**Background**

A musician plays a home-built modular synthesizer on stage and wants it to have a face. The product is an animatronic face with two servo-driven eyes and a toothed mouth. It looks about under control voltages and chatters with the sound. One is needed, for this instrument. A small instrument workshop builds it; one person assembles it by hand, and nothing may need its own mould or press tool.

**Goals**

- Eyeballs at least 35 mm across, to be seen from the hall.
- Each eye turns at least 30° to either side and 20° up and down, independently of the other.
- A glance from end to end takes no more than 0.25 s.
- The front teeth part by at least 12 mm, and the jaw can open and shut four times a second.
- A powered shaft and an opening for a brow, which the musician will add, and connections for two more drives.
- All motion can be stopped from the synthesizer's jack panel and at the face itself.
- Eyes and mouth come off whole for repainting, once the face is out of the case.

**Constraints**

- It fills a Kosmo-format opening, 400 mm wide and 200 mm high. M3 threads in the upper and lower rails lie 3.5 mm from the front's long edges, at the middle and 6 mm from each end.
- Each rail is 6.5 mm deep and 7 mm high. The case's floor lies 6 mm below the front's lower edge.
- Depth behind the front: 200 mm at most, leads included. Nothing stands more than 20 mm proud of it, so that the lid shuts.
- Mass without the front: 800 g at most.
- Supply: 5 V, with an average of 10 W in play. The drives must not load the audio rails.
- Indoor use.

**Design reasoning**

### What the face has to move

Nothing here carries a payload. An eye with its fork and axle weighs about 23 g and the lower jaw about 16 g, so speed, room and mass decide more than torque does.

Mass picks the servo. A 9 g micro servo gives 0.05 N m rated, 0.16 N m stalled and 500°/s. Six weigh 52 g. Standard servos of about 40 g each would add some 190 g and take the mechanism from about 0.69 to 0.88 kg, over the limit.

Coordinates: x runs right, y rearward and z up from the case's floor. The frame's front is y = 0, against the back of the lower rail. The panel's back is then at y = -6.5.

### Choices that set the layout

| Question | Chosen | Alternative | Why it loses |
|---|---|---|---|
| Two eyes | Pan and tilt servo for each | One linkage for both | The eyes can't look apart |
| Tilt servo | Fixed behind, with a link to the ball's crown | Carried on the fork | Even lying flat, it reaches 23.3 + 12.2 = 35.5 mm from the pan axis. The post is at 31.5. On the outer arm it comes 17.7 mm forward at 30° pan, and the panel is at 16.5 |
| Jaw servo | Behind the mouth, with a rod | On the hinge axis | Mouth to wall is 24.5 mm; the servo is 31.4 long over its spline |
| Frame | 15 mm plywood, screwed | 6 mm plywood | A 3.5 mm screw in its edge leaves 1.25 mm each side; 15 mm leaves 5.75 |

Two walls, 60 mm high, carry a shelf of 136 x 99. The mouth hangs under the shelf and the eyes stand on it. A rear board holds the tilt servos, and a centre post braces that board and carries the brow servo. The top is at 175 mm, under the upper rail at 199.

### An eye that looks both ways

Each 40 mm ball turns on a 6 mm sleeve, clamped between nuts on an M4 screw. The screw sits in a steel yoke on the pan servo. A snipped servo horn under the yoke grips the spline, and a second screw at 7.5 mm radius keys the two together.

The balls' centres are 78 mm apart. The screw head sweeps a 25.2 mm radius, which leaves 6 mm to the post. The yoke is a rounded V, so that at 35° pan it passes through the panel's 45 mm hole with about 1.4 mm to spare.

The tilt strip runs from the horn, at 12.5 mm radius, to a screw in the ball's crown, 21.5 mm above the axle. With the eye level, that screw lies on the pan axis, so panning hardly tilts it. At 25° of tilt, a full pan adds about 6°, which the controller must take off again. For 25° of tilt the horn turns about 47°.

### A jaw that stays inside its window

The lower gum swings on a 2 mm pin. At 15° the front teeth part by about 15 mm, and the chin clears the window's sill by 1 mm where it passes the panel. A 1 mm wire joins the horn, at 10 mm radius, to a tail 25 mm from the hinge; the ratio runs from 2.1 to 2.4.

A stalled servo puts at most 17.6 N in the wire, whose shank stands 3 mm off its pins: 17.6 x 3 / 0.098 = 540 MPa. With direct stress and curvature that is roughly 600, against about 2,000 for music wire.

### Torque, axis by axis

| Axis | Needs | Has, rated |
|---|---|---|
| Pan | 3 N mm: 23 g at 20 mm, to full speed in 0.03 s | 50 N mm |
| Tilt | about 10 N mm, an estimate | 50 x 1.72 = 86 N mm |
| Jaw | 7 N mm: 16 g at 30 mm, plus acceleration | 50 x 2.1 = 105 N mm |
| Brow | nothing fitted yet | 50 N mm |

The tilt strip limits the push. As a straight column it bows at π² x 1,700 x 0.88 / 69² = 3.1 N; its arch makes that approximate. That gives 67 N mm with the eye ahead and about 50 at full pan and tilt, still five times the need.

The servos' own plastic bushes carry the eyes. Separate bearings would make the stack taller for a weight of 0.2 N, but the strip's pull in a stall may yet call for them (see the weak spots).

### How one set gets made

| Pieces | Material | Process | What it asks of the shape |
|---|---|---|---|
| Shelf, walls, post, rear board, servo block, lead clamp | Plywood | Routed; edge holes drilled in a jig | Flat boards, 1 mm seats for glued servos |
| Face panel | Aluminium 5052, 1.5 mm | Laser, brushed | No bends |
| Yokes | Galvanised steel, 0.8 mm | Laser, rolled | One band, wide radii |
| Eyeballs, tilt strips | PA12 | Powder printing | Running play as printed; outlets for powder |
| Gums, tooth rows | Resin, red and white | Resin printing | Separate pieces for the two colours |
| Axle sleeves | Stainless tube | Sawn | Plain ends |
| Hinge pin | Stainless wire | Turned ends | Clip grooves |
| Jaw rod | Spring steel | Wire bending | Four bends in one plane |
| Carrier board | FR4 | Etched, soldered | 120 x 54, four screw holes |

Servos, horns, screws, clips, spacers, connectors, the stop switch and the controller are bought. No piece needs its own mould or press tool.

### Power, stop and leads

Eight stalled servos draw 8 x 0.7 = 5.6 A, so a separate 5 V, 6 A supply feeds them and the audio rails stay clear. A transistor, opened by a stop line from the jack panel, and a rocker switch in the front panel each cut the servo rail. On the board, that switch would be out of reach once the face is in the case. It is rated for 10 A and snaps into a 20.2 mm hole, 150 mm right of the panel's middle and clear of the frame; the model shows it lying beside the panel, not yet snapped in. Every servo header has its own resettable fuse. Transistor, fuses and the switch's lead are specified but not drawn. Two of the eight headers are spare.

All servo cases are fixed, so no lead crosses a moving joint. The leads are lengthened, pass a clamp on the shelf's rear edge and plug in behind the rear board. The brow servo's lead is laid back before the panel goes on. The switch's two-core lead, 300 mm of 0.75 mm², runs forward outside the right wall.

### Putting it together, and taking it apart

1. Screw rear board and post to the shelf from below. Hang the jaw servo and the mouth, then hook in the rod.
2. Set the shelf on the walls and drive four screws from above.
3. Build each eye on its axle, slide it into the yoke from behind, and glue the unit into its seat.
4. Add tilt servos, strips, brow servo and electronics.
5. Screw the frame to the case's floor, bring the switch's lead out through its hole, and screw the panel to the rails. Push the lead's insulated sockets onto the switch's tabs and snap the switch in from the front.

To free an eye, undo its crown screw, turn the eye by hand until the axle's head can be reached, and slacken the head and the outer nut. The eye then lifts 1 mm and draws out rearward. The mouth's two screws are reached through holes in the lower gum, after the jaw horn is taken off its spline. The wall leaves about 50 mm beside that horn, so it takes a stub driver.

### Verdict against the brief

| Target | Result |
|---|---|
| Eyeball 35 mm | Met: 40 |
| 30° pan, 20° tilt, independent | Met: 35° and 25°, with separate servos. Pan and tilt have one control voltage each, so the controller must tell the eyes apart |
| Glance in 0.25 s | To be tested; unloaded 0.14 s pan, 0.19 s tilt |
| Teeth part by 12 mm | Met: about 15 |
| Four bites a second | To be tested; unloaded, one takes 0.13 s |
| Brow shaft and opening, two spare connections | Met: the slot is 28 mm high and level with the shaft, so a straight arm 2 mm wide swings the shaft's 30° each way. It takes 22.1 x tan 30° + 1 / cos 30° = 13.9 mm of the 14 there. The rail holes give the panel 0.2 mm of play each way, so it has to be set by the arm before its screws are tightened. A slot of 17 mm, centred 2 mm lower, would stop it at about 14° up and 23° down |
| Two ways to stop | Jack panel: to be tested. At the face: met, by the rocker switch in the front panel. It breaks the servo rail's 5.6 A with a rating of 10 A, and stands 6 mm proud |
| Eyes and mouth come off whole | Met |
| Opening, rails and floor | Met: the panel is 400 x 200, with six 3.4 mm holes 3.5 mm from its long edges, at the middle and 6 mm from each end. The frame stands on the floor behind the lower rail, and ends 24 mm under the upper one |
| Depth 200 mm | Met: about 160 with leads |
| 20 mm proud | Met: 17, at the upper teeth |
| 800 g without the front | Met by estimate: wood 682 cm³ x 0.68 = 464 g, servos 52, the rest about 170 |
| 5 V, 10 W average | To be tested; it allows about 0.33 A a servo |
| Audio rails not loaded by the drives | Met: separate supply |
| Indoor use | Met: the plywood and the bare jaw rod stay dry there |

The weak spots, of which the third is still open:

- No joint has an end stop; the controller sets the ranges, and a wrong setting drives the chin onto the sill.
- Nothing holds position without power.
- A stalled tilt servo loads the pan servo's plastic bush hard. With the eye level it pulls the crown with 160 / 12.5 = 12.8 N, 55 mm above that bush. This makes 0.7 N m, or about 67 MPa in the 4.8 mm acetal shaft, roughly where acetal yields. Before release, the tilt servos need a current limit or the yokes a bearing.
- The servos are glued, so changing one means breaking the joint.

design.py (build123d, millimetres) builds the pieces and their assembly, and ends with product, the parts list, where each made piece names the folder of its shop programs. Its other words: bodies: what moves as one, the first standing still; joins: how the copies of a body hold; joints: a tree, each at 0 in the pose drawn; flexible: thin and springy; loops: pins that close a linkage; cables: drawn only; order: each copy with the way it comes from, and how far; show: about six seconds of the product at work; beside: lies by the product; in_place: wound, tied or threaded where it sits; yearly: how many are made in a year; spec: the ratings, loads, sizes and flows of such a product; drives: what moves each axis. Part 1 of 2:

FILE: design.py
"""Kosmo's face: two servo eyes and a set of chattering teeth on a plywood frame, with its front panel.

X runs right, Y rearward, Z up. The origin lies on the bench under the middle of the shelf's front edge.
"""

import math

from build123d import *


UP = (Align.CENTER, Align.CENTER, Align.MIN)
DOWN = (Align.CENTER, Align.CENTER, Align.MAX)

# Plywood frame
PLY = 15
FRAME_W = 136
WALL_H, WALL_L = 60, 132
SHELF_D = 99
SHELF_TOP = WALL_H + PLY
REAR_H = 63
REAR_Y = SHELF_D - PLY
POST_H, POST_Y = 88, 8
POST_D = REAR_Y - POST_Y
WALL_X = (FRAME_W - PLY) / 2
FLUTE_X, FLUTE_R, FLUTE_DEEP = 4, 3.5, 1.5  # the upright flute in the shelf's front edge
SEAT_DEEP, SEAT_PLAY = 1, 0.25  # seats that locate the glued servos

# Screws into wood: diameter, length, clearance hole, pilot hole
TOP_D, TOP_L, TOP_CLEAR, TOP_PILOT = 4.2, 38, 4.5, 3
TOP_HEAD_D, TOP_HEAD_H = 10, 2.2
TOP_SCREW_YS = (20, 70)
WOOD_D, WOOD_L, WOOD_CLEAR, WOOD_PILOT = 3.5, 35, 3.8, 2.5
SMALL_D, SMALL_L, SMALL_CLEAR, SMALL_PILOT = 2.9, 19, 3.2, 2
SMALL_PILOT_DEEP = 12
PILOT_EXTRA = 2  # pilot hole beyond a screw's tip
POST_SCREW_YS = (24, 68)  # from under the shelf
REAR_SCREW_X = 40  # from under the shelf
TIE_SCREW_Z = 45  # above the shelf, through the rear board into the post
FOOT_SCREW_YS, FOOT_PILOT_DEEP = (32, 112), 22  # under each wall, for 3.5 mm screws that come up through the floor of the synthesizer's case

# Front panel: Kosmo module format, 200 high, M3 screws into the case's rails
PANEL_W, PANEL_H, PANEL_T = 400, 200, 1.5
PANEL_X = 8  # where its middle lies on the bench
RAIL_HOLE, RAIL_EDGE, RAIL_END = 3.4, 3.5, 6
# In the case, the walls' front edges butt against the back of the lower rail, and the panel is screwed to its front.
# The panel's back then stands PANEL_GAP before the frame, and its lower edge PANEL_RISE above the frame's feet
PANEL_GAP, PANEL_RISE = 6.5, 6
PANEL_TOP = PANEL_RISE + PANEL_H
EYE_HOLE = 45
MOUTH_W, MOUTH_CLEAR = 78, 1  # the window's top lies this far above the upper gum
MOUTH_H = 48
MOUTH_DROP = PANEL_TOP - WALL_H - MOUTH_CLEAR + MOUTH_H / 2
BROW_SLOT_W, BROW_SLOT_H, BROW_SLOT_X, BROW_SLOT_DROP = 8, 28, 20, 36.9  # level with the brow's shaft: an arm 2 wide swings 30 degrees each way
STOP_HOLE, STOP_X, STOP_DROP = 20.2, 150, 100  # for the stop switch, a round rocker that snaps in from the front
STOP_D, STOP_DEEP, STOP_RIM_D, STOP_RIM_T, STOP_PROUD = 19.8, 13, 23, 2, 6
PANEL_CORNER = 1

# SG90 micro servo: the output's axis is z, the ears' underside z = 0, the lead leaves at +x
SERVO_L, SERVO_W, SERVO_CORNER = 22.8, 12.2, 1
SERVO_UP, SERVO_DOWN, SERVO_END = 7, 17, 6.1
SERVO_MID = SERVO_END - SERVO_L / 2
SERVO_SEAMS = (3.5 - SERVO_DOWN, 3.2)
EARS_L, EAR_T, EAR_PITCH, EAR_HOLE, EAR_SLIT = 32.3, 2.5, 27.8, 2, 1.1
COLLAR_D, COLLAR_H, GEAR_COVER_D, GEAR_COVER_X = 11.6, 4.2, 5.6, -6.6
COLLAR_EDGE, GEAR_PIN_D, CASE_SCREW_D, CASE_SCREW_IN = 0.5, 1.6, 2.2, 1.8
SPLINE_D, SPLINE_ROOT, SPLINE_TEETH, SPLINE_H, SPLINE_PLAY = 4.8, 4.3, 21, 3.2, 0.04
JOURNAL_L, SPLINE_THREAD_L = 2, 4.8
COLLAR_TOP = SERVO_UP + COLLAR_H
SPLINE_TOP = COLLAR_TOP + SPLINE_H
CORE_D, LEAD_Z = 1.1, 4 - SERVO_DOWN
CENTRE_D, CENTRE_L, YOKE_SCREW_L, CENTRE_CLEAR = 2, 5, 6, 2.2
WASHER_D, WASHER_T = 5, 0.3
SERVO_STALL, SERVO_RATED, SERVO_SPEED = 0.16, 0.05, 500  # N m, N m, degrees a second

HORN_HUB_D, HORN_SOCKET, HORN_FLOOR, HORN_RECESS, HORN_RECESS_D = 7, 2.5, 0.8, 1, 4.6
HORN_T, HORN_ROOT_R, HORN_TIP_R = 1.5, 3, 2.3
HORN_TOP = SPLINE_TOP + HORN_FLOOR + HORN_RECESS
TILT_CRANK, JAW_CRANK = 12.5, 10
KEY_R = 7.5  # a screw through this hole of its horn keys each yoke
HORN_HOLES, WIRE_HOLE = (5, KEY_R, JAW_CRANK), 1.2

# Eyes
EYE_PITCH, EYE_Y, EYE_Z = 78, 10, 136
EYE_DROP = PANEL_TOP - EYE_Z
PAN_RANGE, TILT_RANGE, BROW_RANGE = 35, 25, 30  # degrees each way, set in the controller
BALL_D = 40
BALL_WALL = 0.8
BALL_FLATS = 38
PIVOT_BOSS_D, PIVOT_BOSS_L, PIVOT_BORE = 12.5, 5, 6.3  # the nylon runs on the sleeve as printed
CROWN_BOSS_D, CROWN_BOSS_L = 5.5, 8
SLEEVE_D, SLEEVE_BORE, SLEEVE_L = 6, 4.4, 38.6  # leaves the ball 0.6 of end play
LEAD_IN = 0.3
AXLE_D, AXLE_L, NUT_AF, NUT_H = 4, 50, 7, 3.2  # the nuts lock each other; with head and outer nut slack, the eye lifts out whole

# Yoke of perforated fixing band; a run is a straight's length or a bend's (angle, inner radius)
BAND_W, BAND_T, BAND_HOLE, BAND_HOLES_A_SIDE, BAND_TIP, BAND_CLIP = 12, 0.8, 4.3, 3, 6, 2
YOKE_FLAT, YOKE_SLOPE, YOKE_KNEE_R, YOKE_ELBOW_R = 4, 42, 10, 22
YOKE_FREE = 1  # degrees that each arm stands open until the nuts draw it in, which leaves 0.4 round the eye as it goes in
SLOT_LIFT, SLOT_LEAD = 1, 1  # the axle goes in from behind through a slot in each arm, and drops into its seat
KEY_LUG_R = 3  # behind the band's middle
PAN_Z = SHELF_TOP - SEAT_DEEP + SERVO_DOWN
YOKE_Z = PAN_Z + HORN_TOP
YOKE_HALF = SLEEVE_L / 2 + NUT_H
_sin, _cos = math.sin(math.radians(YOKE_SLOPE)), math.cos(math.radians(YOKE_SLOPE))
YOKE_SLANT = (YOKE_HALF - YOKE_FLAT - YOKE_KNEE_R * _sin - YOKE_ELBOW_R * (1 - _sin)) / _cos
YOKE_ARM = EYE_Z - YOKE_Z - BAND_T - YOKE_KNEE_R * (1 - _cos) - YOKE_SLANT * _sin - YOKE_ELBOW_R * _cos
YOKE_RUNS = [YOKE_FLAT, (YOKE_SLOPE, YOKE_KNEE_R), YOKE_SLANT, (90 - YOKE_SLOPE, YOKE_ELBOW_R), YOKE_ARM + BAND_TIP]

# Tilt drive: a plastic strip from the horn to a screw in the ball's crown, on the pan axis
TILT_SERVO_SHIFT, TILT_Z = -9.5, 130
TILT_Y = REAR_Y + SEAT_DEEP - SERVO_W / 2
CROWN_D, CROWN_L, CROWN_PILOT, CROWN_HEAD_D, CROWN_HEAD_H = 2, 12, 1.6, 5, 1.4  # the wide head keeps the strip on
STUD_SCREW_L, LOCK_NUT_AF, LOCK_NUT_HEX, LOCK_NUT_H = 10, 4, 1.6, 2.2  # the thin horn can't hold a thread, so the screw has a lock nut beneath it
CROWN_FLAT = 19.5  # above the ball's centre
PIN_D, PIN_BORE, PIN_L = 3, 2.1, 4  # a sleeve on each of the strip's screws: the screw tightens on it, and the strip rides on it
CROWN_R = CROWN_FLAT + PIN_L / 2
STRIP_W, STRIP_T, STRIP_TAIL, STRIP_CORNER = 4.8, 1.3, 24, 2
STRIP_EYE_D, STRIP_THROAT, STRIP_LEAN = 6, 3.45, 28  # the front hole flares both ways, so that its sleeve can lean so many degrees
ROCKER_Y, ROCKER_L, ROCKER_RS = 2.1, 1, (1.4, 1.1)  # a cone at each side of that hole rocks between crown and head, and keeps the eye at its height
STRIP_HOLE, STRIP_FOOT_D, STRIP_FOOT_H, STRIP_FLOAT = 3.3, 5, 1.6, 0.2  # the rear eye stands on a foot, clear above the horn's centre screw
STRIP_NOSE, STRIP_RISE, STRIP_FALL, STRIP_CLIMB = 2.4, 22, 11, 1.6
STRIP_NOSE_R, STRIP_ARCH_R, STRIP_DIP_R = 3, 16, 25
STUD_X = TILT_SERVO_SHIFT + TILT_CRANK
STUD_Z = TILT_Z + HORN_TOP + STRIP_FLOAT + STRIP_FOOT_H + STRIP_T / 2
STRIP_SPAN = math.hypot(STUD_X, TILT_Y - EYE_Y)

# Jaw: gums and teeth are drawn shut, about the hinge
HINGE_Y, HINGE_Z, JAW_OPEN = 35, 38, 5
JAW_RANGE = 15  # what the mouth window leaves: the front teeth part by 15 mm; set in the controller
ARCH_HALF, ARCH_Y = 28.5, -14.5  # half the width, and where the sides turn into the ellipse
GUM_WALL, GUM_LIP, GUM_LIP_H, GUM_REAR, GUM_CORNER = 1.5, 1.2, 4.5, 8.5, 3.8
GUM_RIM, GUM_DISH = 5, 0.4  # the shallow dish in the upper gum's top, before the shelf
ROW_BAND, ROW_PLAY, ROW_BAND_SHORT = 1.5, 0.2, 2.5  # the band that joins a row's teeth inside the gum
TOOTH_FULLNESS, TOOTH_CROWD, TOOTH_ROOT_T, MOLAR_W, MOLAR_WAIST = 2.8, 1.03, 2.5, 10, 0.75
# depth: the ellipse's; back: the flat face; bite: the teeth's edges; rim: the gum's edge at the front and at the hinge
# teeth, from the middle outward: width, thickness, height from the bite to the top of the gum line
UPPER = dict(depth=45, back=WALL_H - HINGE_Z, bite=4.5, rim=(10, 5.5), edge=1.5,
             teeth=[(9.2, 4, 11), (7.8, 4, 9.5), (7.6, 4.5, 9), (7.2, 5.5, 9), (8, 6, 8.5), (10.5, 7, 7.5), (11, 7, 6)])
LOWER = dict(depth=43.5, back=-12, bite=4.2, rim=(-2.8, 0.5), edge=2,
             teeth=[(6.2, 4, 10), (6.2, 4, 10), (7.4, 4.5, 10), (7.2, 5.5, 9.5), (7.4, 6, 9), (12.5, 7.5, 8), (13, 7.5, 7)])
HINGE_D, HINGE_L, HINGE_SEAT, HINGE_RUN = 2, 61, 2.2, 2.3
CLIP_D, CLIP_T, CLIP_MOUTH, CLIP_GROOVE_D, CLIP_GROOVE_W = 4, 0.4, 1.3, 1.5, 0.45  # DIN 6799 size 1.5, at each end of the pin
CLIP_X = ARCH_HALF + 0.2  # a groove's inner flank
LOWER_EAR_R, UPPER_EAR_R, EAR_WIDE, EAR_GAP = 4.5, 3.5, 2.5, 0.3
GUM_SCREWS, GUM_BOSS_D, GUM_BOSS_H = [(-12, -14), (12, -14)], 7, 8
GUM_ACCESS = 8  # holes in the lower gum for those screws and their driver, so that the mouth comes off whole
TAIL_Y, TAIL_Z, TAIL_T, TAIL_R, TAIL_ROOT = 22, -12, 2, 2.8, (-12, -4)  # the lever behind the lower gum
TAIL_WEB_W, TAIL_WEB_T = 12, 3  # braces that lever sideways
TAIL_HOLE, TAIL_SINK = 1.3, 0.5  # countersunk at both ends, so that the rod's Z-bend threads through
BLOCK_W, BLOCK_L, BLOCK_T, BLOCK_SCREW_PITCH = 26, 52, 9, 40
JAW_SERVO_X, JAW_SERVO_Y = HORN_T / 2 - HORN_TOP, 65  # behind the teeth
JAW_SERVO_Z = WALL_H - BLOCK_T + SEAT_DEEP - SERVO_W / 2
BLOCK_X, BLOCK_Y = JAW_SERVO_X + (SERVO_UP - SERVO_DOWN) / 2, JAW_SERVO_Y - SERVO_MID
ROD_D, ROD_PINS, ROD_BEND, ROD_CROSS, ROD_END = 1, 16, 2, 2, 2  # music wire: the stalled servo bends it with 610 MPa

# Top servo, lying on the post; its spline is still bare, and is meant for a brow
BROW_X, BROW_Y, BROW_Z = (SERVO_DOWN - SERVO_UP) / 2, POST_Y + SERVO_END, SHELF_TOP + POST_H + SERVO_W / 2

# Carrier board behind the rear board; headers, sockets and plugs at 2.54 pitch
PCB_W, PCB_H, PCB_T, PCB_CORNER = 120, 54, 1.6, 3
PCB_HOLES = [(x, y) for x in (-55, 55) for y in (-22, 22)]
PCB_Z, SPACER_D, SPACER_L = SHELF_TOP + REAR_H / 2, 6, 6
PITCH, POST_SQUARE, PIN_HOLE, PIN_TAIL, PIN_OUT = 2.54, 0.64, 1, 3, 6
HEADERS = [((k - 3.5) * 4 * PITCH, -18) for k in range(8)]
PLUG_L, PLUG_W, PLUG_H = 7.9, 2.6, 14
CONTACT = POST_SQUARE - 0.04  # the sprung contacts of plugs and sockets grip the pins
MCU_AT, MCU_PINS, MCU_ROWS, SOCKET_H = (4, 8), 14, 6 * PITCH, 8.5  # Teensy 3.2 outline, 1.4 x 0.7 inch
MCU_W, MCU_L = 7 * PITCH, MCU_PINS * PITCH

# Lead clamp on the shelf's rear edge: a groove under each header, a little shallower than the lead is thick
CLAMP_L, CLAMP_W, CLAMP_T, CLAMP_Z = 86, 12, 9, WALL_H + PLY / 2
GROOVE_W, GROOVE_DEEP = 4, 0.9
CLAMP_SCREW_XS = (-12 * PITCH, 12 * PITCH)


# Shared outlines

def spline_points(play=0.0):
    """The corners of the servo's 21-tooth serration."""
    radii = ((SPLINE_D + play) / 2, (SPLINE_ROOT + play) / 2)
    turns = [math.pi * k / SPLINE_TEETH for k in range(2 * SPLINE_TEETH)]
    return [(radii[k % 2] * math.cos(a), radii[k % 2] * math.sin(a)) for k, a in enumerate(turns)]


def run_length(run, thickness):
    return math.radians(abs(run[0])) * (run[1] + thickness / 2) if isinstance(run, tuple) else run


def middle_line(start, runs, thickness):
    """The middle of a bent band in the XZ plane: it starts along +x, and a positive angle bends it up."""
    with BuildLine() as line:
        here, way = Vector(start), Vector(1, 0)
        for run in runs:
            edge = JernArc(here, way, run[1] + thickness / 2, run[0]) if isinstance(run, tuple) else Line(here, here + way * run)
            here, way = edge @ 1, edge % 1
    return Plane.XZ * line.wire()


def yoke_hole_pitch():
    return (sum(run_length(run, BAND_T) for run in YOKE_RUNS) - BAND_TIP) / BAND_HOLES_A_SIDE


def strip_runs():
    """The tilt strip from its front hole to its rear hole: it arches over the ball and falls to the horn."""
    arch = [STRIP_NOSE, (STRIP_RISE, STRIP_NOSE_R), STRIP_CLIMB, (-STRIP_RISE - STRIP_FALL, STRIP_ARCH_R)]
    dip, fall = (STRIP_FALL, STRIP_DIP_R), math.radians(STRIP_FALL)
    end = middle_line((0, 0), [*arch, dip], STRIP_T) @ 1
    slope = (end.Z + EYE_Z + CROWN_R - STUD_Z) / math.sin(fall)
    return [*arch, slope, dip, STRIP_SPAN - end.X - slope * math.cos(fall)]


# Frame

def make_side_wall():
    with BuildPart() as wall:
        with BuildSketch():
            Rectangle(WALL_L, WALL_H, align=Align.MIN)
        extrude(amount=PLY)
        with Locations(*[Plane((y, WALL_H, PLY / 2), z_dir=(0, 1, 0)) for y in TOP_SCREW_YS]):
            Hole(TOP_PILOT / 2, TOP_L - PLY + PILOT_EXTRA)
        with Locations(*[Plane((y, 0, PLY / 2), z_dir=(0, -1, 0)) for y in FOOT_SCREW_YS]):
            Hole(WOOD_PILOT / 2, FOOT_PILOT_DEEP)
    return wall.part


PAN_SEATS = [(side * EYE_PITCH / 2 + SERVO_MID, EYE_Y) for side in (-1, 1)]
TOP_SCREWS = [(side * WALL_X, y) for side in (-1, 1) for y in TOP_SCREW_YS]
UNDER_SCREWS = [(0, y) for y in POST_SCREW_YS] + [(side * REAR_SCREW_X, REAR_Y + PLY / 2) for side in (-1, 1)]
BLOCK_SCREWS = [(0, side * BLOCK_SCREW_PITCH / 2) for side in (-1, 1)]
UNDER_PILOTS = [(x, HINGE_Y + y) for x, y in GUM_SCREWS] + [(BLOCK_X + x, BLOCK_Y + y) for x, y in BLOCK_SCREWS]


def make_shelf():
    with BuildPart() as shelf:
        with BuildSketch():
            Rectangle(FRAME_W, SHELF_D, align=(Align.CENTER, Align.MIN))
            with Locations((FLUTE_X, FLUTE_DEEP - FLUTE_R)):
                Circle(FLUTE_R, mode=Mode.SUBTRACT)
        extrude(amount=PLY)
        with BuildSketch(Plane.XY.offset(PLY)):
            with Locations(*PAN_SEATS):
                RectangleRounded(SERVO_L + 2 * SEAT_PLAY, SERVO_W + 2 * SEAT_PLAY, SERVO_CORNER + SEAT_PLAY)
        extrude(amount=-SEAT_DEEP, mode=Mode.SUBTRACT)
        with Locations(*[(x, y, PLY) for x, y in TOP_SCREWS]):
            Hole(TOP_CLEAR / 2)
        with Locations(*[Plane((x, y, 0), z_dir=(0, 0, -1)) for x, y in UNDER_SCREWS]):
            CounterSinkHole(WOOD_CLEAR / 2, WOOD_D, counter_sink_angle=90)
        with Locations(*[Plane((x, y, 0), z_dir=(0, 0, -1)) for x, y in UNDER_PILOTS]):
            Hole(SMALL_PILOT / 2, SMALL_PILOT_DEEP)
        with Locations(*[Plane((x, SHELF_D, PLY / 2), z_dir=(0, 1, 0)) for x in CLAMP_SCREW_XS]):
            Hole(SMALL_PILOT / 2, SMALL_PILOT_DEEP)
    return shelf.part


def make_centre_post():
    with BuildPart() as post:
        with BuildSketch():
            Rectangle(POST_D, POST_H, align=Align.MIN)
        extrude(amount=PLY)
        below = [Plane((y - POST_Y, 0, PLY / 2), z_dir=(0, -1, 0)) for y in POST_SCREW_YS]
        with Locations(*below, Plane((POST_D, TIE_SCREW_Z, PLY / 2), z_dir=(1, 0, 0))):
            Hole(WOOD_PILOT / 2, WOOD_L - PLY + PILOT_EXTRA)
    return post.part


TILT_SEAT_XS = [side * EYE_PITCH / 2 + TILT_SERVO_SHIFT + SERVO_MID for side in (-1, 1)]
TILT_SEAT_Y = TILT_Z - SERVO_DOWN - SHELF_TOP
EAR_SEAT_W, EAR_SEAT_R = EARS_L + 2 * SEAT_PLAY, 3.5


def make_rear_board():
    """Drawn lying on its back: the face toward the eyes is up."""
    with BuildPart() as board:
        with BuildSketch():
            Rectangle(FRAME_W, REAR_H, align=(Align.CENTER, Align.MIN))
        extrude(amount=PLY)
        with BuildSketch(Plane.XY.offset(PLY)):
            with Locations(*[(x, TILT_SEAT_Y) for x in TILT_SEAT_XS]):
                RectangleRounded(EAR_SEAT_W, REAR_H, EAR_SEAT_R, align=(Align.CENTER, Align.MIN))
        extrude(amount=-SEAT_DEEP, mode=Mode.SUBTRACT)
        with Locations(*[Plane((side * REAR_SCREW_X, 0, PLY / 2), z_dir=(0, -1, 0)) for side in (-1, 1)]):
            Hole(WOOD_PILOT / 2, WOOD_L - PLY + PILOT_EXTRA)
        with Locations(Plane((0, TIE_SCREW_Z, 0), z_dir=(0, 0, -1))):
            CounterSinkHole(WOOD_CLEAR / 2, WOOD_D, counter_sink_angle=90)
        with Locations(*[Plane((x, y + REAR_H / 2, 0), z_dir=(0, 0, -1)) for x, y in PCB_HOLES]):
            Hole(SMALL_PILOT / 2, SMALL_PILOT_DEEP)
    return board.part


def make_servo_block():
    """Hangs under the shelf, with the jaw servo in its groove"""
    with BuildPart() as block:
        Box(BLOCK_W, BLOCK_L, BLOCK_T, align=UP)
        with Locations((0, 0, BLOCK_T)):
            Box(BLOCK_W, EAR_SEAT_W, SEAT_DEEP, align=DOWN, mode=Mode.SUBTRACT)
        with Locations(*[(x, y, BLOCK_T) for x, y in BLOCK_SCREWS]):
            Hole(SMALL_CLEAR / 2)
    return block.part


def make_lead_clamp():
    with BuildPart() as clamp:
        Box(CLAMP_L, CLAMP_W, CLAMP_T, align=UP)
        with Locations(*[(x, 0, CLAMP_T) for x, _ in HEADERS]):
            Box(GROOVE_W, CLAMP_W, GROOVE_DEEP, align=DOWN, mode=Mode.SUBTRACT)
        with Locations(*[(x, 0, CLAMP_T) for x in CLAMP_SCREW_XS]):
            Hole(SMALL_CLEAR / 2)
    return clamp.part


RAIL_HOLES = [(x, y) for x in (RAIL_END - PANEL_W / 2, 0, PANEL_W / 2 - RAIL_END) for y in (-RAIL_EDGE, RAIL_EDGE - PANEL_H)]
EYE_HOLES = [(side * EYE_PITCH / 2, -EYE_DROP) for side in (-1, 1)]


def make_face_panel():
    """The origin is the middle of its top edge."""
    with BuildPart() as panel:
        with BuildSketch():
            RectangleRounded(PANEL_W, PANEL_H, PANEL_CORNER, align=(Align.CENTER, Align.MAX))
            with Locations(*EYE_HOLES):
                Circle(EYE_HOLE / 2, mode=Mode.SUBTRACT)
            with Locations((0, -MOUTH_DROP)):
                RectangleRounded(MOUTH_W, MOUTH_H, PANEL_CORNER, mode=Mode.SUBTRACT)
            with Locations((BROW_SLOT_X, -BROW_SLOT_DROP)):
                RectangleRounded(BROW_SLOT_W, BROW_SLOT_H, PANEL_CORNER, mode=Mode.SUBTRACT)
            with Locations((STOP_X, -STOP_DROP)):
                Circle(STOP_HOLE / 2, mode=Mode.SUBTRACT)
            with Locations(*RAIL_HOLES):
                Circle(RAIL_HOLE / 2, mode=Mode.SUBTRACT)
        extrude(amount=PANEL_T)
    return panel.part


# Eyes

def make_yoke():
    line = middle_line((0, BAND_T / 2), YOKE_RUNS, BAND_T)
    holes = [k * yoke_hole_pitch() / line.length for k in range(1, BAND_HOLES_A_SIDE)]
    edge, sill = BAND_W / 2, SLOT_LIFT - BAND_HOLE / 2
    with BuildPart() as yoke:
        with BuildSketch(Plane.YZ):
            Rectangle(BAND_W, BAND_T, align=(Align.CENTER, Align.MIN))
        sweep(path=line)
        chamfer(yoke.edges().filter_by(Axis.X).group_by(Axis.Z)[-1], BAND_CLIP)
        with Locations(*[Plane(line @ at, z_dir=(line % at).cross(Vector(0, 1, 0))) for at in holes]):
            Cylinder(BAND_HOLE / 2, 3 * BAND_T, mode=Mode.SUBTRACT)
        with BuildSketch(Plane((YOKE_HALF, 0, EYE_Z - YOKE_Z), x_dir=(0, 1, 0), z_dir=(1, 0, 0))):
            with Locations((0, SLOT_LIFT / 2)):
                SlotCenterToCenter(SLOT_LIFT, BAND_HOLE, rotation=90)
            Polygon((0, sill), (edge - SLOT_LEAD, sill), (edge, sill - SLOT_LEAD), (edge, sill + BAND_HOLE), (0, sill + BAND_HOLE), align=None)
        extrude(amount=2 * BAND_T, both=True, mode=Mode.SUBTRACT)
        mirror(about=Plane.YZ)
        with BuildSketch():
            with Locations((0, KEY_R / 2)):
                SlotCenterToCenter(KEY_R, 2 * KEY_LUG_R, rotation=90)
        extrude(amount=BAND_T)
        with Locations((0, 0, BAND_T), (0, KEY_R, BAND_T)):
            Hole(CENTRE_CLEAR / 2)
    return yoke.part


def make_eyeball():
    """Tilts about x. The pivot holes let the powder out."""
    ends = [Plane((side * BALL_FLATS / 2, 0, 0), z_dir=(side, 0, 0)) for side in (-1, 1)]
    with BuildPart() as room:
        Sphere(BALL_D / 2 - BALL_WALL)
        with Locations(*[end.offset(-PIVOT_BOSS_L) for end in ends]):
            Cylinder(PIVOT_BOSS_D / 2, 2 * PIVOT_BOSS_L, align=UP, mode=Mode.SUBTRACT)
        with Locations((0, 0, CROWN_FLAT)):
            Cylinder(CROWN_BOSS_D / 2, CROWN_BOSS_L, align=DOWN, mode=Mode.SUBTRACT)
        split(bisect_by=Plane.XY.offset(CROWN_FLAT - BALL_WALL - 0.2), keep=Keep.BOTTOM)
    with BuildPart() as ball:
        Sphere(BALL_D / 2)
        Box(BALL_FLATS, 2 * BALL_D, 2 * BALL_D, mode=Mode.INTERSECT)
        split(bisect_by=Plane.XY.offset(CROWN_FLAT), keep=Keep.BOTTOM)
        add(room.part, mode=Mode.SUBTRACT)
        with Locations(*ends):
            CounterSinkHole(PIVOT_BORE / 2, PIVOT_BORE / 2 + LEAD_IN, PIVOT_BOSS_L + 1, counter_sink_angle=90)
        with Locations((0, 0, CROWN_FLAT)):
            Hole(CROWN_PILOT / 2, CROWN_BOSS_L + 1)
    return ball.part


def make_axle_sleeve():
    """A length of drawn tube, 6 x 0.8, that the inner nuts clamp."""
    with BuildPart() as sleeve:
        Cylinder(SLEEVE_D / 2, SLEEVE_L, align=UP)
        Hole(SLEEVE_BORE / 2)
    return sleeve.part


def make_tilt_strip():
    """The origin is the middle of its front eye, which is captive between the ball's crown and the screw's head."""
    *runs, last = strip_runs()
    rear = (STRIP_SPAN, 0, STUD_Z - EYE_Z - CROWN_R)
    mouth = STRIP_THROAT / 2 + STRIP_T * math.tan(math.radians(STRIP_LEAN))
    with BuildPart() as strip:
        with BuildSketch(Plane.YZ):
            Rectangle(STRIP_W, STRIP_T)
        sweep(path=middle_line((0, 0), [*runs, last + STRIP_TAIL], STRIP_T))
        fillet(strip.edges().filter_by(Axis.Z).group_by(Axis.X)[-1], STRIP_CORNER)
        Cylinder(STRIP_EYE_D / 2, STRIP_T)
        with Locations(Plane.XY, Plane.YX):
            Cone(STRIP_THROAT / 2, mouth, STRIP_T, align=UP, mode=Mode.SUBTRACT)
        with Locations(Plane.XZ.offset(ROCKER_Y), Plane.ZX.offset(ROCKER_Y)):
            Cone(*ROCKER_RS, ROCKER_L, align=UP)
        with Locations(rear):
            Cylinder(STRIP_EYE_D / 2, STRIP_T)
            Cylinder(STRIP_FOOT_D / 2, STRIP_FOOT_H + STRIP_T / 2, align=DOWN)
            Hole(STRIP_HOLE / 2)
    return strip.part


# Jaw

def arch(jaw, inset=0.0, rear=GUM_REAR, corner=0):
    """The gum's plan, inset from its outside: half an ellipse with straight sides."""
    with BuildSketch() as plan:
        with BuildLine():
            front = EllipticalCenterArc((0, ARCH_Y), ARCH_HALF - inset, jaw["depth"] - inset, start_angle=180, arc_size=180)
            Polyline(front @ 1, (ARCH_HALF - inset, rear), (inset - ARCH_HALF, rear), front @ 0)
        make_face()
        if corner:
            fillet(plan.vertices().group_by(Axis.Y)[-1], corner)
    return plan.sketch


def rootward(jaw):
    return math.copysign(1, jaw["back"])


def rim_height(jaw, y):
    front, hinge = jaw["rim"]
    return hinge + (front - hinge) * y / (ARCH_Y - jaw["depth"])


def tooth_places(jaw):
    """For each tooth of the right side: its plane at the bite (x along the row, y inward, z up), and its rows from the edge to the root."""
    with BuildLine() as line:
        front = EllipticalCenterArc((0, ARCH_Y), ARCH_HALF, jaw["depth"], start_angle=270, arc_size=90)
        Line(front @ 1, (ARCH_HALF, GUM_REAR))
    path, along, places = line.wire(), 0, []
    for wide, thick, high in jaw["teeth"]:
        at = (along + wide / 2) / path.length
        along += wide
        crown = abs(rim_height(jaw, (path @ at).Y) - jaw["bite"])
        root, edge = high - crown, 0.55 if thick > 5 else 0.3
        # height, width, thickness, and how far the face stands proud of the gum
        rows = [(0, 0.55 * wide, edge * thick, -1), (0.07 * high, 0.84 * wide, (edge + 0.3) * thick, -0.3), (0.22 * high, TOOTH_CROWD * wide, thick, 0.2),
                (max(crown - 0.5, 0.42 * high), TOOTH_CROWD * wide, thick, 0.4), (high - 0.5 * root, 0.82 * wide, (thick + TOOTH_ROOT_T) / 2, 0.35),
                (high - 0.15 * root, 0.52 * wide, TOOTH_ROOT_T, 0.2), (high, 0.2 * wide, TOOTH_ROOT_T, 0)]
        places.append((Plane(path @ at + Vector(0, 0, jaw["bite"]), x_dir=path % at, z_dir=(0, 0, 1)), rows))
    return places


def tooth(plane, rows, way):
    """Lofted through full ovals from its edge to its root; a molar's oval is pinched between its two cusps."""
    power, waist = 2 / TOOTH_FULLNESS, MOLAR_WAIST if rows[2][1] > MOLAR_W else 1
    turns = [math.pi * k / 8 for k in range(16)]
    oval = [[math.copysign(abs(round(c, 6)) ** power, c) for c in (math.cos(a), math.sin(a))] for a in turns]
    with BuildPart() as crown:
        for k, (high, wide, thick, proud) in enumerate(rows):
            pinched = [(u, v * waist if u == 0 and k < 4 else v) for u, v in oval]
            with BuildSketch(plane.offset(way * high)):
                with BuildLine():
                    Spline(*[(u * wide / 2, (v + 1) * thick / 2 - proud) for u, v in pinched], periodic=True)
                make_face()
        loft()
    return crown.part


def tooth_row(jaw):
    """Fourteen teeth on a band that stands in the gum's groove."""
    way = rootward(jaw)
    floor = jaw["back"] - way * GUM_WALL
    right = [tooth(plane, rows, way) for plane, rows in tooth_places(jaw)]
    with BuildPart() as row:
        with BuildSketch(Plane.XY.offset(floor)):
            add(arch(jaw, GUM_WALL + ROW_PLAY, ARCH_Y + 1))
            add(arch(jaw, GUM_WALL + ROW_PLAY + ROW_BAND), mode=Mode.SUBTRACT)
        extrude(amount=jaw["bite"] + way * ROW_BAND_SHORT - floor, dir=(0, 0, 1))
        for one in right:
            add(one)
            mirror(one, about=Plane.YZ)
    return row.part


def gum_shell(jaw):
    """What both gums share: a cup with a groove for the tooth row, and a scallop for each tooth."""
    way = rootward(jaw)
    floor, nose = jaw["back"] - way * GUM_WALL, ARCH_Y - jaw["depth"]
    groove = GUM_WALL + ROW_BAND + 2 * ROW_PLAY
    with BuildPart() as gum:
        with BuildSketch(Plane.XY.offset(jaw["back"])):
            add(arch(jaw, corner=GUM_CORNER))
        extrude(amount=jaw["bite"] - jaw["back"], dir=(0, 0, 1))
        fillet(gum.edges().group_by(Axis.Z)[-1 if way > 0 else 0], jaw["edge"])
        with BuildSketch(Plane.XY.offset(floor)):
            add(arch(jaw, GUM_WALL, GUM_REAR - GUM_WALL, GUM_CORNER - GUM_WALL))
        extrude(amount=-way * ARCH_HALF, dir=(0, 0, 1), mode=Mode.SUBTRACT)
        with BuildSketch(Plane.XY.offset(floor)):
            add(arch(jaw, groove, GUM_REAR - GUM_WALL / 2))
            add(arch(jaw, groove + GUM_LIP), mode=Mode.SUBTRACT)
        extrude(amount=-way * GUM_LIP_H, dir=(0, 0, 1))
        split(bisect_by=Plane((0, 0, jaw["rim"][1]), x_dir=(1, 0, 0), z_dir=(0, way * (jaw["rim"][0] - jaw["rim"][1]), -way * nose)))
        for plane, rows in tooth_places(jaw):
            side = [(wide / 2 + ROW_PLAY, way * high) for high, wide, *_ in rows[3:]]
            top, mouth = (0, way * (rows[-1][0] + 2 * ROW_PLAY)), (side[0][0], -way)
            with BuildSketch(Plane(plane.origin, x_dir=plane.x_dir, z_dir=-plane.y_dir)):
                with BuildLine():
                    line = Spline(*side[:-1], top, *[(-u, v) for u, v in side[-2::-1]])
                    Polyline(line @ 1, (-mouth[0], mouth[1]), mouth, line @ 0)
                make_face()
            scallop = extrude(amount=groove - 2 * ROW_PLAY, both=True, mode=Mode.SUBTRACT)
            mirror(scallop, about=Plane.YZ, mode=Mode.SUBTRACT)
    return gum.part


def make_upper_teeth():
    return tooth_row(UPPER)


def make_lower_teeth():
    return tooth_row(LOWER)


UPPER_EAR_X = ARCH_HALF - EAR_WIDE - EAR_GAP


def ear_faces(x):
    """Where the hinge pin, pushed in from the right, enters a pair of ears whose outer faces lie at x."""
    return [Plane.YZ.offset(x), Plane.YZ.offset(EAR_WIDE - x)]


def make_upper_gum():
    with BuildPart() as gum:
        add(gum_shell(UPPER))
        with BuildSketch(Plane.XY.offset(UPPER["back"])):
            add(arch(UPPER, GUM_RIM))
            with Locations((0, -HINGE_Y)):
                Rectangle(2 * ARCH_HALF, 2 * HINGE_Y, align=(Align.CENTER, Align.MIN), mode=Mode.SUBTRACT)
        extrude(amount=-GUM_DISH, mode=Mode.SUBTRACT)
        with BuildSketch(*ear_faces(UPPER_EAR_X)):
            Circle(UPPER_EAR_R)
            Rectangle(2 * UPPER_EAR_R, UPPER["back"] - GUM_WALL, align=(Align.CENTER, Align.MIN))
        extrude(amount=-EAR_WIDE)
        with Locations(*[(side * (ARCH_HALF - EAR_WIDE + EAR_GAP), 0, UPPER["rim"][1] + 1) for side in (-1, 1)]):
            Box(EAR_WIDE, 2 * UPPER_EAR_R, UPPER["back"] - GUM_WALL - UPPER["rim"][1] - 1, align=UP)  # ties each ear to the wall
        with Locations(*[(x, y, UPPER["back"]) for x, y in GUM_SCREWS]):
            Cylinder(GUM_BOSS_D / 2, GUM_BOSS_H, align=DOWN)
            Hole(SMALL_CLEAR / 2, GUM_BOSS_H)
        with Locations(*ear_faces(UPPER_EAR_X)):
            CounterSinkHole(HINGE_SEAT / 2, HINGE_SEAT / 2 + LEAD_IN, EAR_WIDE + 1, counter_sink_angle=90)
    return gum.part


def make_lower_gum():
    floor = LOWER["back"] + GUM_WALL
    with BuildPart() as gum:
        add(gum_shell(LOWER))
        with Locations((0, GUM_REAR, TAIL_ROOT[1])):
            Box(2 * (ARCH_HALF - EAR_WIDE), 4 * GUM_WALL, ARCH_HALF, align=UP, mode=Mode.SUBTRACT)  # the rear wall stays low
        with BuildSketch(*ear_faces(ARCH_HALF)):
            Circle(LOWER_EAR_R)
            Rectangle(2 * LOWER_EAR_R, -LOWER["back"] - LOWER["edge"], align=(Align.CENTER, Align.MAX))
        extrude(amount=-EAR_WIDE)
        with BuildSketch(Plane.YZ):
            Polygon((TAIL_ROOT[0], floor), (0, TAIL_ROOT[1]), (GUM_REAR, TAIL_ROOT[1]), (TAIL_Y, TAIL_Z + TAIL_R), (TAIL_Y, TAIL_Z - TAIL_R),
                    (GUM_REAR, LOWER["back"]), (TAIL_ROOT[0], LOWER["back"]), align=None)
            with Locations((TAIL_Y, TAIL_Z)):
                Circle(TAIL_R)
        extrude(amount=TAIL_T / 2, both=True)
        with BuildSketch(Plane.XY.offset(LOWER["back"])):
            root, tip = GUM_REAR - LOWER["edge"], TAIL_Y - TAIL_R - 1
            Polygon((-TAIL_WEB_W / 2, root), (TAIL_WEB_W / 2, root), (TAIL_T / 2, tip), (-TAIL_T / 2, tip), align=None)
        extrude(amount=TAIL_WEB_T)
        with Locations(*[Plane((side * TAIL_T / 2, TAIL_Y, TAIL_Z), z_dir=(side, 0, 0)) for side in (-1, 1)]):
            CounterSinkHole(TAIL_HOLE / 2, TAIL_HOLE / 2 + TAIL_SINK, TAIL_T, counter_sink_angle=90)
        with Locations(*[(x, y, floor) for x, y in GUM_SCREWS]):
            Hole(GUM_ACCESS / 2)
        with Locations(*ear_faces(ARCH_HALF)):
            CounterSinkHole(HINGE_RUN / 2, HINGE_RUN / 2 + LEAD_IN, EAR_WIDE + 1, counter_sink_angle=90)
    return gum.part


def make_hinge_pin():
    with BuildPart() as pin:
        Cylinder(HINGE_D / 2, HINGE_L, align=UP)
        chamfer(pin.edges().filter_by(GeomType.CIRCLE), LEAD_IN)
        with BuildSketch(*[Plane.XY.offset(HINGE_L / 2 + side * (CLIP_X + CLIP_GROOVE_W / 2)) for side in (-1, 1)]):
            Circle(HINGE_D)
            Circle(CLIP_GROOVE_D / 2, mode=Mode.SUBTRACT)
        extrude(amount=CLIP_GROOVE_W / 2, both=True, mode=Mode.SUBTRACT)
    return pin.part


ROD_SIDE = ROD_CROSS / 2 + ROD_BEND
ROD_CORNERS = [(-ROD_BEND - ROD_END, -ROD_SIDE), (0, -ROD_SIDE), (0, ROD_SIDE), (ROD_PINS, ROD_SIDE), (ROD_PINS, -ROD_SIDE), (ROD_PINS + ROD_BEND + ROD_END, -ROD_SIDE)]


def make_jaw_rod():
    """Wire with a Z-bend at each end; its two pins lie along y"""
    with BuildPart() as rod:
        with BuildLine() as path:
            FilletPolyline(*ROD_CORNERS, radius=ROD_BEND)
        with BuildSketch(Plane(ROD_CORNERS[0], z_dir=(1, 0, 0))):
            Circle(ROD_D / 2)
        sweep(path=path.wire())
    return rod.part


# Bought: servos

def servo_case(front_ear=True):
    with BuildPart() as case:
        with BuildSketch(Plane.XY.offset(-SERVO_DOWN)):
            with Locations((SERVO_MID, 0)):
                RectangleRounded(SERVO_L, SERVO_W, SERVO_CORNER)
        extrude(amount=SERVO_DOWN + SERVO_UP)
        with BuildSketch(*[Plane.XY.offset(z) for z in SERVO_SEAMS]):
            with Locations((SERVO_MID, 0)):
                Rectangle(SERVO_L + 1, SERVO_W + 1)
                RectangleRounded(SERVO_L - 0.4, SERVO_W - 0.4, SERVO_CORNER, mode=Mode.SUBTRACT)
        extrude(amount=0.25, mode=Mode.SUBTRACT)
        with BuildSketch():
            with Locations((SERVO_MID, 0)):
                RectangleRounded(EARS_L, SERVO_W, SERVO_CORNER)
                with GridLocations(EAR_PITCH, 0, 2, 1):
                    Circle(EAR_HOLE / 2, mode=Mode.SUBTRACT)
                with GridLocations(EARS_L, 0, 2, 1):
                    Rectangle(EARS_L - EAR_PITCH, EAR_SLIT, mode=Mode.SUBTRACT)
            if not front_ear:
                with Locations((SERVO_END, 0)):
                    Rectangle(EARS_L, EARS_L, align=(Align.MIN, Align.CENTER), mode=Mode.SUBTRACT)
        extrude(amount=EAR_T)
        with BuildSketch(Plane.XY.offset(SERVO_UP)):
            Circle(COLLAR_D / 2)
            with Locations((GEAR_COVER_X / 2, 0)):
                SlotCenterToCenter(-GEAR_COVER_X, GEAR_COVER_D)
        extrude(amount=COLLAR_H)
        fillet(case.edges().group_by(Axis.Z)[-1], COLLAR_EDGE)
        with Locations((0, 0, COLLAR_TOP)):
            Hole(SPLINE_D / 2 + 0.05, JOURNAL_L)
        with Locations((GEAR_COVER_X, 0, COLLAR_TOP)):
            Hole(GEAR_PIN_D / 2, 0.4)  # over the gears' pin
        with BuildSketch(Plane.XY.offset(-SERVO_DOWN)):  # the heads of the four case screws
            with Locations((SERVO_MID, 0)), GridLocations(SERVO_L - 2 * CASE_SCREW_IN, SERVO_W - 2 * CASE_SCREW_IN, 2, 2):
                Circle(CASE_SCREW_D / 2 + 0.2)
                Circle(CASE_SCREW_D / 2, mode=Mode.SUBTRACT)
                Rectangle(0.6 * CASE_SCREW_D, 0.3)
                Rectangle(0.3, 0.6 * CASE_SCREW_D)
        extrude(amount=0.5, mode=Mode.SUBTRACT)
        with Locations((SERVO_END, 0, LEAD_Z)):
            Box(3, 3 * CORE_D + 0.8, CORE_D + 0.8, mode=Mode.SUBTRACT)
    return case.part


def make_servo_case():
    return servo_case()


def make_top_servo_case():
    return servo_case(front_ear=False)


def make_servo_output():
    with BuildPart() as output:
        with Locations((0, 0, COLLAR_TOP - JOURNAL_L)):
            Cylinder(SPLINE_D / 2, JOURNAL_L + SPLINE_H - HORN_SOCKET - 0.2, align=UP)
        with BuildSketch(Plane.XY.offset(COLLAR_TOP)):
            Polygon(*spline_points(), align=None)
        extrude(amount=SPLINE_H)
        with Locations((0, 0, SPLINE_TOP)):
            Hole(CENTRE_D / 2, SPLINE_THREAD_L)
    return output.part


def servo_horn(reach):
    with BuildPart() as horn:
        with BuildSketch(Plane.XY.offset(HORN_TOP)):
            Polygon((0, -HORN_ROOT_R), (reach, -HORN_TIP_R), (reach, HORN_TIP_R), (0, HORN_ROOT_R), align=None)
            with Locations((reach, 0)):
                Circle(HORN_TIP_R)
                Circle(CENTRE_CLEAR / 2, mode=Mode.SUBTRACT)
            with Locations(*[(x, 0) for x in HORN_HOLES if x < reach]):
                Circle(WIRE_HOLE / 2, mode=Mode.SUBTRACT)
        extrude(amount=-HORN_T)
        with Locations((0, 0, HORN_TOP)):
            Cylinder(HORN_HUB_D / 2, HORN_RECESS + HORN_FLOOR + HORN_SOCKET, align=DOWN)
            CounterBoreHole(CENTRE_CLEAR / 2, HORN_RECESS_D / 2, HORN_RECESS)
        with BuildSketch(Plane.XY.offset(SPLINE_TOP)):
            Polygon(*spline_points(SPLINE_PLAY), align=None)
        extrude(amount=-HORN_SOCKET, mode=Mode.SUBTRACT)
    return horn.part


def make_servo_horn():
    return servo_horn(TILT_CRANK)


def make_yoke_horn():
    return servo_horn(KEY_R)


# Bought: fasteners

def cross_recess(top, head_d):
    with BuildPart() as recess:
        for turn in (0, 90):
            with BuildSketch(Plane.XZ.rotated((0, 0, turn))):
                Polygon((-0.28 * head_d, top), (-0.08 * head_d, top - 0.2 * head_d), (0.08 * head_d, top - 0.2 * head_d), (0.28 * head_d, top), align=None)
            extrude(amount=0.06 * head_d, both=True)
    return recess.part


def pan_screw(d, length, head_d, head_h, pointed=True):
    tip, point = (0.1 * d, 0.8 * d) if pointed else (0.38 * d, 0.12 * d)
    with BuildPart() as screw:
        with BuildSketch(Plane.XZ):
            with BuildLine():
                Polyline((0.25 * head_d, head_h), (0, head_h), (0, -length), (tip, -length), (d / 2, point - length), (d / 2, 0), (head_d / 2, 0), (head_d / 2, 0.4 * head_h))
                TangentArc((0.25 * head_d, head_h), (head_d / 2, 0.4 * head_h), tangent=(1, -0.1))
            make_face()
        revolve()
        add(cross_recess(head_h, head_d), mode=Mode.SUBTRACT)
    return screw.part


def make_top_screw():
    return pan_screw(TOP_D, TOP_L, TOP_HEAD_D, TOP_HEAD_H)


def make_small_screw():
    return pan_screw(SMALL_D, SMALL_L, 5.5, 2.4)


def make_crown_screw():
    return pan_screw(CROWN_D, CROWN_L, CROWN_HEAD_D, CROWN_HEAD_H)


def m2_screw(length):
    return pan_screw(CENTRE_D, length, 4, 1.6, pointed=False)


def make_centre_screw():
    return m2_screw(CENTRE_L)


def make_yoke_screw():
    return m2_screw(YOKE_SCREW_L)


def make_stud_screw():
    return m2_screw(STUD_SCREW_L)


def make_axle_screw():
    return pan_screw(AXLE_D, AXLE_L, 8, 1.8, pointed=False)


def make_wood_screw():
    with BuildPart() as screw:
        with BuildSketch(Plane.XZ):
            Polygon((0, 0), (0, -WOOD_L), (0.15, -WOOD_L), (WOOD_D / 2, 1.2 * WOOD_D - WOOD_L), (WOOD_D / 2, -WOOD_D / 2), (WOOD_D, 0), align=None)
        revolve()
        add(cross_recess(0, 2 * WOOD_D), mode=Mode.SUBTRACT)
    return screw.part


def hex_nut(d, flats, high):
    corner, bevel = 0.6 * flats, 0.06 * flats
    with BuildPart() as nut:
        with BuildSketch(Plane.XZ):
            Polygon((d / 2, 0), (flats / 2, 0), (corner, bevel), (corner, high - bevel), (flats / 2, high), (d / 2, high), align=None)
        revolve()
        with BuildSketch():
            RegularPolygon(flats / 2, 6, major_radius=False)
        extrude(amount=high, mode=Mode.INTERSECT)
    return nut.part


def make_axle_nut():
    return hex_nut(AXLE_D, NUT_AF, NUT_H)


def lock_nut():
    with BuildPart() as nut:
        add(hex_nut(CENTRE_D, LOCK_NUT_AF, LOCK_NUT_HEX))
        with Locations((0, 0, LOCK_NUT_HEX)):
            Cone(0.47 * LOCK_NUT_AF, 0.4 * LOCK_NUT_AF, LOCK_NUT_H - LOCK_NUT_HEX, align=UP)
        Hole(CENTRE_D / 2)
    return nut.part


def make_stud_nut():
    return lock_nut()


def make_yoke_nut():
    return lock_nut()


def make_hinge_clip():
    with BuildPart() as clip:
        with BuildSketch():
            Circle(CLIP_D / 2)
            Circle(CLIP_GROOVE_D / 2, mode=Mode.SUBTRACT)
            Rectangle(CLIP_D, CLIP_MOUTH, align=(Align.MIN, Align.CENTER), mode=Mode.SUBTRACT)
        extrude(amount=CLIP_T)
    return clip.part


def ring(d, bore, high):
    with BuildPart() as part:
        Cylinder(d / 2, high, align=UP)
        Hole(bore / 2)
    return part.part


def make_washer():
    return ring(WASHER_D, CENTRE_CLEAR, WASHER_T)


def make_strip_sleeve():
    return ring(PIN_D, PIN_BORE, PIN_L)


def make_board_spacer():
    return ring(SPACER_D, SMALL_CLEAR, SPACER_L)


# Electronics

SOCKETS = [(MCU_AT[0] + side * MCU_ROWS / 2, MCU_AT[1]) for side in (-1, 1)]


def make_carrier_board():
    with BuildPart() as board:
        with BuildSketch():
            RectangleRounded(PCB_W, PCB_H, PCB_CORNER)
            with Locations(*PCB_HOLES):
                Circle(SMALL_CLEAR / 2, mode=Mode.SUBTRACT)
            with Locations(*HEADERS), GridLocations(PITCH, 0, 3, 1):
                Circle(PIN_HOLE / 2, mode=Mode.SUBTRACT)
            with Locations(*SOCKETS), GridLocations(0, PITCH, 1, MCU_PINS):
                Circle(PIN_HOLE / 2, mode=Mode.SUBTRACT)
        extrude(amount=PCB_T)
    return board.part


def make_servo_header():
    with BuildPart() as header:
        Box(3 * PITCH, PITCH, PITCH, align=UP)
        with Locations((0, 0, -PIN_TAIL)), GridLocations(PITCH, 0, 3, 1):
            Box(POST_SQUARE, POST_SQUARE, PIN_TAIL + PITCH + PIN_OUT, align=UP)
    return header.part


def make_servo_plug():
    """JR pattern: two bevelled edges mark which way round it goes."""
    with BuildPart() as plug:
        Box(PLUG_L, PLUG_W, PLUG_H, align=UP)
        chamfer(plug.edges().filter_by(Axis.Z).group_by(Axis.Y)[0], 0.6)
        with GridLocations(PITCH, 0, 3, 1):
            Box(CONTACT, CONTACT, PIN_OUT + 0.5, align=UP, mode=Mode.SUBTRACT)
        with Locations((0, 0, PLUG_H)), GridLocations(PITCH, 0, 3, 1):
            Hole(0.8, 3)
    return plug.part


def make_controller_socket():
    with BuildPart() as socket:
        Box(PITCH, MCU_L, SOCKET_H, align=UP)
        with GridLocations(0, PITCH, 1, MCU_PINS):
            Box(POST_SQUARE, POST_SQUARE, PIN_TAIL, align=DOWN)
        with Locations((0, 0, SOCKET_H)), GridLocations(0, PITCH, 1, MCU_PINS):
            Box(CONTACT, CONTACT, PIN_OUT + 0.5, align=DOWN, mode=Mode.SUBTRACT)
    return socket.part

def make_controller():
    with BuildPart() as module:
        with GridLocations(MCU_ROWS, 0, 2, 1):
            Box(PITCH, MCU_L, PITCH, align=UP)
        with GridLocations(MCU_ROWS, PITCH, 2, MCU_PINS):
            Box(POST_SQUARE, POST_SQUARE, PIN_OUT, align=DOWN)
        with Locations((0, 0, PITCH)):
            Box(MCU_W, MCU_L, PCB_T, align=UP)
        with Locations((0, 0, PITCH + PCB_T)):
            Box(10, 10, 1.4, align=UP)  # processor
            with Locations((0, MCU_L / 2 - 2)):
                Box(7.5, 5.5, 2.5, align=UP)  # micro USB socket
            with Locations((0, 5 - MCU_L / 2)):
                Box(3, 2.5, 2, align=UP)  # program button
    return module.part


def make_stop_switch():
    """The underside of its rim, which meets the panel's front, is z = 0."""
    with BuildPart() as switch:
        Cylinder(STOP_D / 2, STOP_DEEP, align=DOWN)
        Cylinder(STOP_RIM_D / 2, STOP_RIM_T, align=UP)
        Box(14, 9, STOP_PROUD, align=UP)  # rocker
        with Locations((0, 0, -STOP_DEEP)), GridLocations(0, 8, 1, 2):
            Box(4.8, 0.8, 8, align=DOWN)  # tabs for the lead
    return switch.part


# Where things stand

def frame_at(origin, x_dir, z_dir):
    return Plane(origin, x_dir=x_dir, z_dir=z_dir).location


def along(origin, z_dir):
    return Plane(origin, z_dir=z_dir).location


SIDES = (-1, 1)  # left and right, seen from the front
EYES = [Vector(side * EYE_PITCH / 2, EYE_Y, EYE_Z) for side in SIDES]
PAN_SERVOS = [Location((eye.X, eye.Y, PAN_Z)) for eye in EYES]
PAN_HORNS = [servo * Rot(0, 0, 90) for servo in PAN_SERVOS]
TILT_SERVOS = [Location((eye.X + TILT_SERVO_SHIFT, TILT_Y, TILT_Z)) for eye in EYES]
CROWNS = [eye + Vector(0, 0, CROWN_R) for eye in EYES]
STUDS = [Vector(eye.X + STUD_X, TILT_Y, STUD_Z) for eye in EYES]
BROW_SERVO = frame_at((BROW_X, BROW_Y, BROW_Z), (0, -1, 0), (1, 0, 0))
JAW_SERVO = frame_at((JAW_SERVO_X, JAW_SERVO_Y, JAW_SERVO_Z), (0, -1, 0), (1, 0, 0))
HINGE = Location((0, HINGE_Y, HINGE_Z))
JAW = HINGE * Rot(JAW_OPEN, 0, 0)
TAIL_PIN = (JAW * Pos(0, TAIL_Y, TAIL_Z)).position
_reach = TAIL_PIN - Vector(0, JAW_SERVO_Y, JAW_SERVO_Z)
JAW_HORN_TURN = math.degrees(math.atan2(-_reach.Z, -_reach.Y) - math.acos((JAW_CRANK**2 + _reach.length**2 - ROD_PINS**2) / (2 * JAW_CRANK * _reach.length)))
JAW_HORN = JAW_SERVO * Rot(0, 0, JAW_HORN_TURN)
HORN_PIN = (JAW_HORN * Pos(JAW_CRANK, 0, HORN_TOP - HORN_T / 2)).position
PCB = frame_at((0, SHELF_D + SPACER_L, PCB_Z), (-1, 0, 0), (0, 1, 0))
CLAMP = frame_at((0, SHELF_D + CLAMP_T, CLAMP_Z), (1, 0, 0), (0, -1, 0))
PLUGS = [PCB * Pos(x, y, PCB_T + PITCH) for x, y in HEADERS[:3] + HEADERS[-3:]]  # the middle two headers wait for servos 7 and 8


def on_axle(side, eye, x, facing):
    """A place on an eye's tilt axis; x counts outward, away from the post."""
    return frame_at(eye + Vector(side * x, 0, 0), (0, 0, 1), (side * facing, 0, 0))


def servo_lead(servo, plug, way):
    """The three cores of a flat lead: from a servo through the given points, up through the clamp, and in a slack loop to its plug."""
    end, groove_y = (plug * Pos(0, 0, PLUG_H)).position, SHELF_D + GROOVE_DEEP / 2 + 0.1
    free = [(servo * Pos(SERVO_END + x, 0, LEAD_Z)).position for x in (-1, 2)] + [Vector(p) for p in way] + [Vector(end.X, groove_y, CLAMP_Z - CLAMP_W)]
    legs = [(b - a).normalized() for a, b in zip(free, free[1:])]
    ways = [legs[0], legs[0], *[(a + b).normalized() for a, b in zip(legs[1:], legs[2:])], Vector(0, 0, 1)]
    across = [Plane(servo).y_dir]
    for heading in ways[1:]:
        across.append((across[-1] - heading * across[-1].dot(heading)).normalized())
    flat, last = Plane(plug).x_dir, len(free) - 1
    twist = across[-1].get_signed_angle(flat, ways[-1])
    across = [a.rotate(Axis((0, 0, 0), ways[k]), twist * max(k - 1, 0) / (last - 1)) for k, a in enumerate(across)]
    # y, z, heading and the cores' spacing
    held = [(groove_y, CLAMP_Z + CLAMP_W / 2, (0, 0, 1), CORE_D), (groove_y + 4, SHELF_TOP + 2.5, (0, 1, 0), CORE_D), (end.Y + 6, SHELF_TOP, (0, 1, 0), CORE_D),
            (end.Y + 12, SHELF_TOP + 5, (0, 0, 1), CORE_D), (end.Y + 3, end.Z, (0, -1, 0), PITCH), (end.Y - 2, end.Z, (0, -1, 0), PITCH)]
    stations = [(p, w, a * CORE_D) for p, w, a in zip(free, ways, across)] + [(Vector(end.X, y, z), w, flat * spread) for y, z, w, spread in held]
    return [{"d": CORE_D, "finish": colour, "through": [["frame", list(p + step * core), list(w)] for p, w, step in stations]}
            for core, colour in ((-1, "#e8772e plastic"), (0, "#c8321e plastic"), (1, "#4a2a20 plastic"))]


if __name__ == "__main__":
    wall, wood_screw, top_screw, small_screw = make_side_wall(), make_wood_screw(), make_top_screw(), make_small_screw()
    case, output, horn, centre_screw = make_servo_case(), make_servo_output(), make_servo_horn(), make_centre_screw()
    yoke, yoke_horn, washer, ball, sleeve = make_yoke(), make_yoke_horn(), make_washer(), make_eyeball(), make_axle_sleeve()
    axle, nut, strip, strip_sleeve, clip = make_axle_screw(), make_axle_nut(), make_tilt_strip(), make_strip_sleeve(), make_hinge_clip()
    yoke_screw, yoke_nut, crown_screw, stud_screw, stud_nut = make_yoke_screw(), make_yoke_nut(), make_crown_screw(), make_stud_screw(), make_stud_nut()
    spacer, header, plug, socket = make_board_spacer(), make_servo_header(), make_servo_plug(), make_controller_socket()
    eyes, under = list(zip(SIDES, EYES)), (0, 0, -1)
    assembly = Compound(children=[
        Location((0, 0, WALL_H)) * make_shelf(),  # Shelf-1
        *[frame_at((side * WALL_X - PLY / 2, 0, 0), (0, 1, 0), (1, 0, 0)) * wall for side in SIDES],  # Side wall
        frame_at((-PLY / 2, POST_Y, SHELF_TOP), (0, 1, 0), (1, 0, 0)) * make_centre_post(),  # Centre post-1
        frame_at((0, SHELF_D, SHELF_TOP), (1, 0, 0), (0, -1, 0)) * make_rear_board(),  # Rear board-1
        frame_at((BLOCK_X, BLOCK_Y, WALL_H), (1, 0, 0), under) * make_servo_block(),  # Servo block-1
        CLAMP * make_lead_clamp(),  # Lead clamp-1
        Location((PANEL_X, -0.5, 0)) * make_face_panel(),  # Face panel-1
        along((PANEL_X + STOP_X, 30, STOP_PROUD), under) * make_stop_switch(),  # Stop switch-1
        *[Location((x, y, SHELF_TOP)) * top_screw for x, y in TOP_SCREWS],  # Top screw
        *[along((x, y, WALL_H), under) * wood_screw for x, y in UNDER_SCREWS],  # Wood screw
        along((0, SHELF_D, SHELF_TOP + TIE_SCREW_Z), (0, 1, 0)) * wood_screw,  # Wood screw-5
        *[along((x, HINGE_Y + y, WALL_H - GUM_BOSS_H), under) * small_screw for x, y in GUM_SCREWS],  # Small screw
        *[along((BLOCK_X + x, BLOCK_Y + y, WALL_H - BLOCK_T), under) * small_screw for x, y in BLOCK_SCREWS],  # Small screw
        *[PCB * Pos(x, y, PCB_T) * small_screw for x, y in PCB_HOLES],  # Small screw
        *[along((x, SHELF_D + CLAMP_T, CLAMP_Z), (0, 1, 0)) * small_screw for x in CLAMP_SCREW_XS],  # Small screw
        *[place * case for place in (*PAN_SERVOS, *TILT_SERVOS, JAW_SERVO)],  # Servo case
        BROW_SERVO * make_top_servo_case(),  # Top servo case-1
        *[place * output for place in (*PAN_HORNS, *TILT_SERVOS, JAW_HORN, BROW_SERVO)],  # Servo output
        *[place * horn for place in (*TILT_SERVOS, JAW_HORN)],  # Servo horn
        *[Location((eye.X, eye.Y, YOKE_Z + BAND_T + WASHER_T)) * yoke_screw for eye in EYES],  # Yoke screw
        *[place * Pos(KEY_R, 0, HORN_TOP + BAND_T) * yoke_screw for place in PAN_HORNS],  # Yoke screw
        *[place * along((KEY_R, 0, HORN_TOP - HORN_T), under) * yoke_nut for place in PAN_HORNS],  # Yoke nut
        *[place * Pos(0, 0, SPLINE_TOP + HORN_FLOOR) * centre_screw for place in (*TILT_SERVOS, JAW_HORN)],  # Centre screw
        *[Location((eye.X, eye.Y, YOKE_Z)) * yoke for eye in EYES],  # Yoke
        *[place * yoke_horn for place in PAN_HORNS],  # Yoke horn
        *[Location((eye.X, eye.Y, YOKE_Z + BAND_T)) * washer for eye in EYES],  # Washer
        *[place * Pos(TILT_CRANK, 0, HORN_TOP + PIN_L) * washer for place in TILT_SERVOS],  # Washer
        *[Location(eye) * ball for eye in EYES],  # Eyeball
        *[on_axle(side, eye, -SLEEVE_L / 2, 1) * sleeve for side, eye in eyes],  # Axle sleeve
        *[on_axle(side, eye, -YOKE_HALF - BAND_T, -1) * axle for side, eye in eyes],  # Axle screw
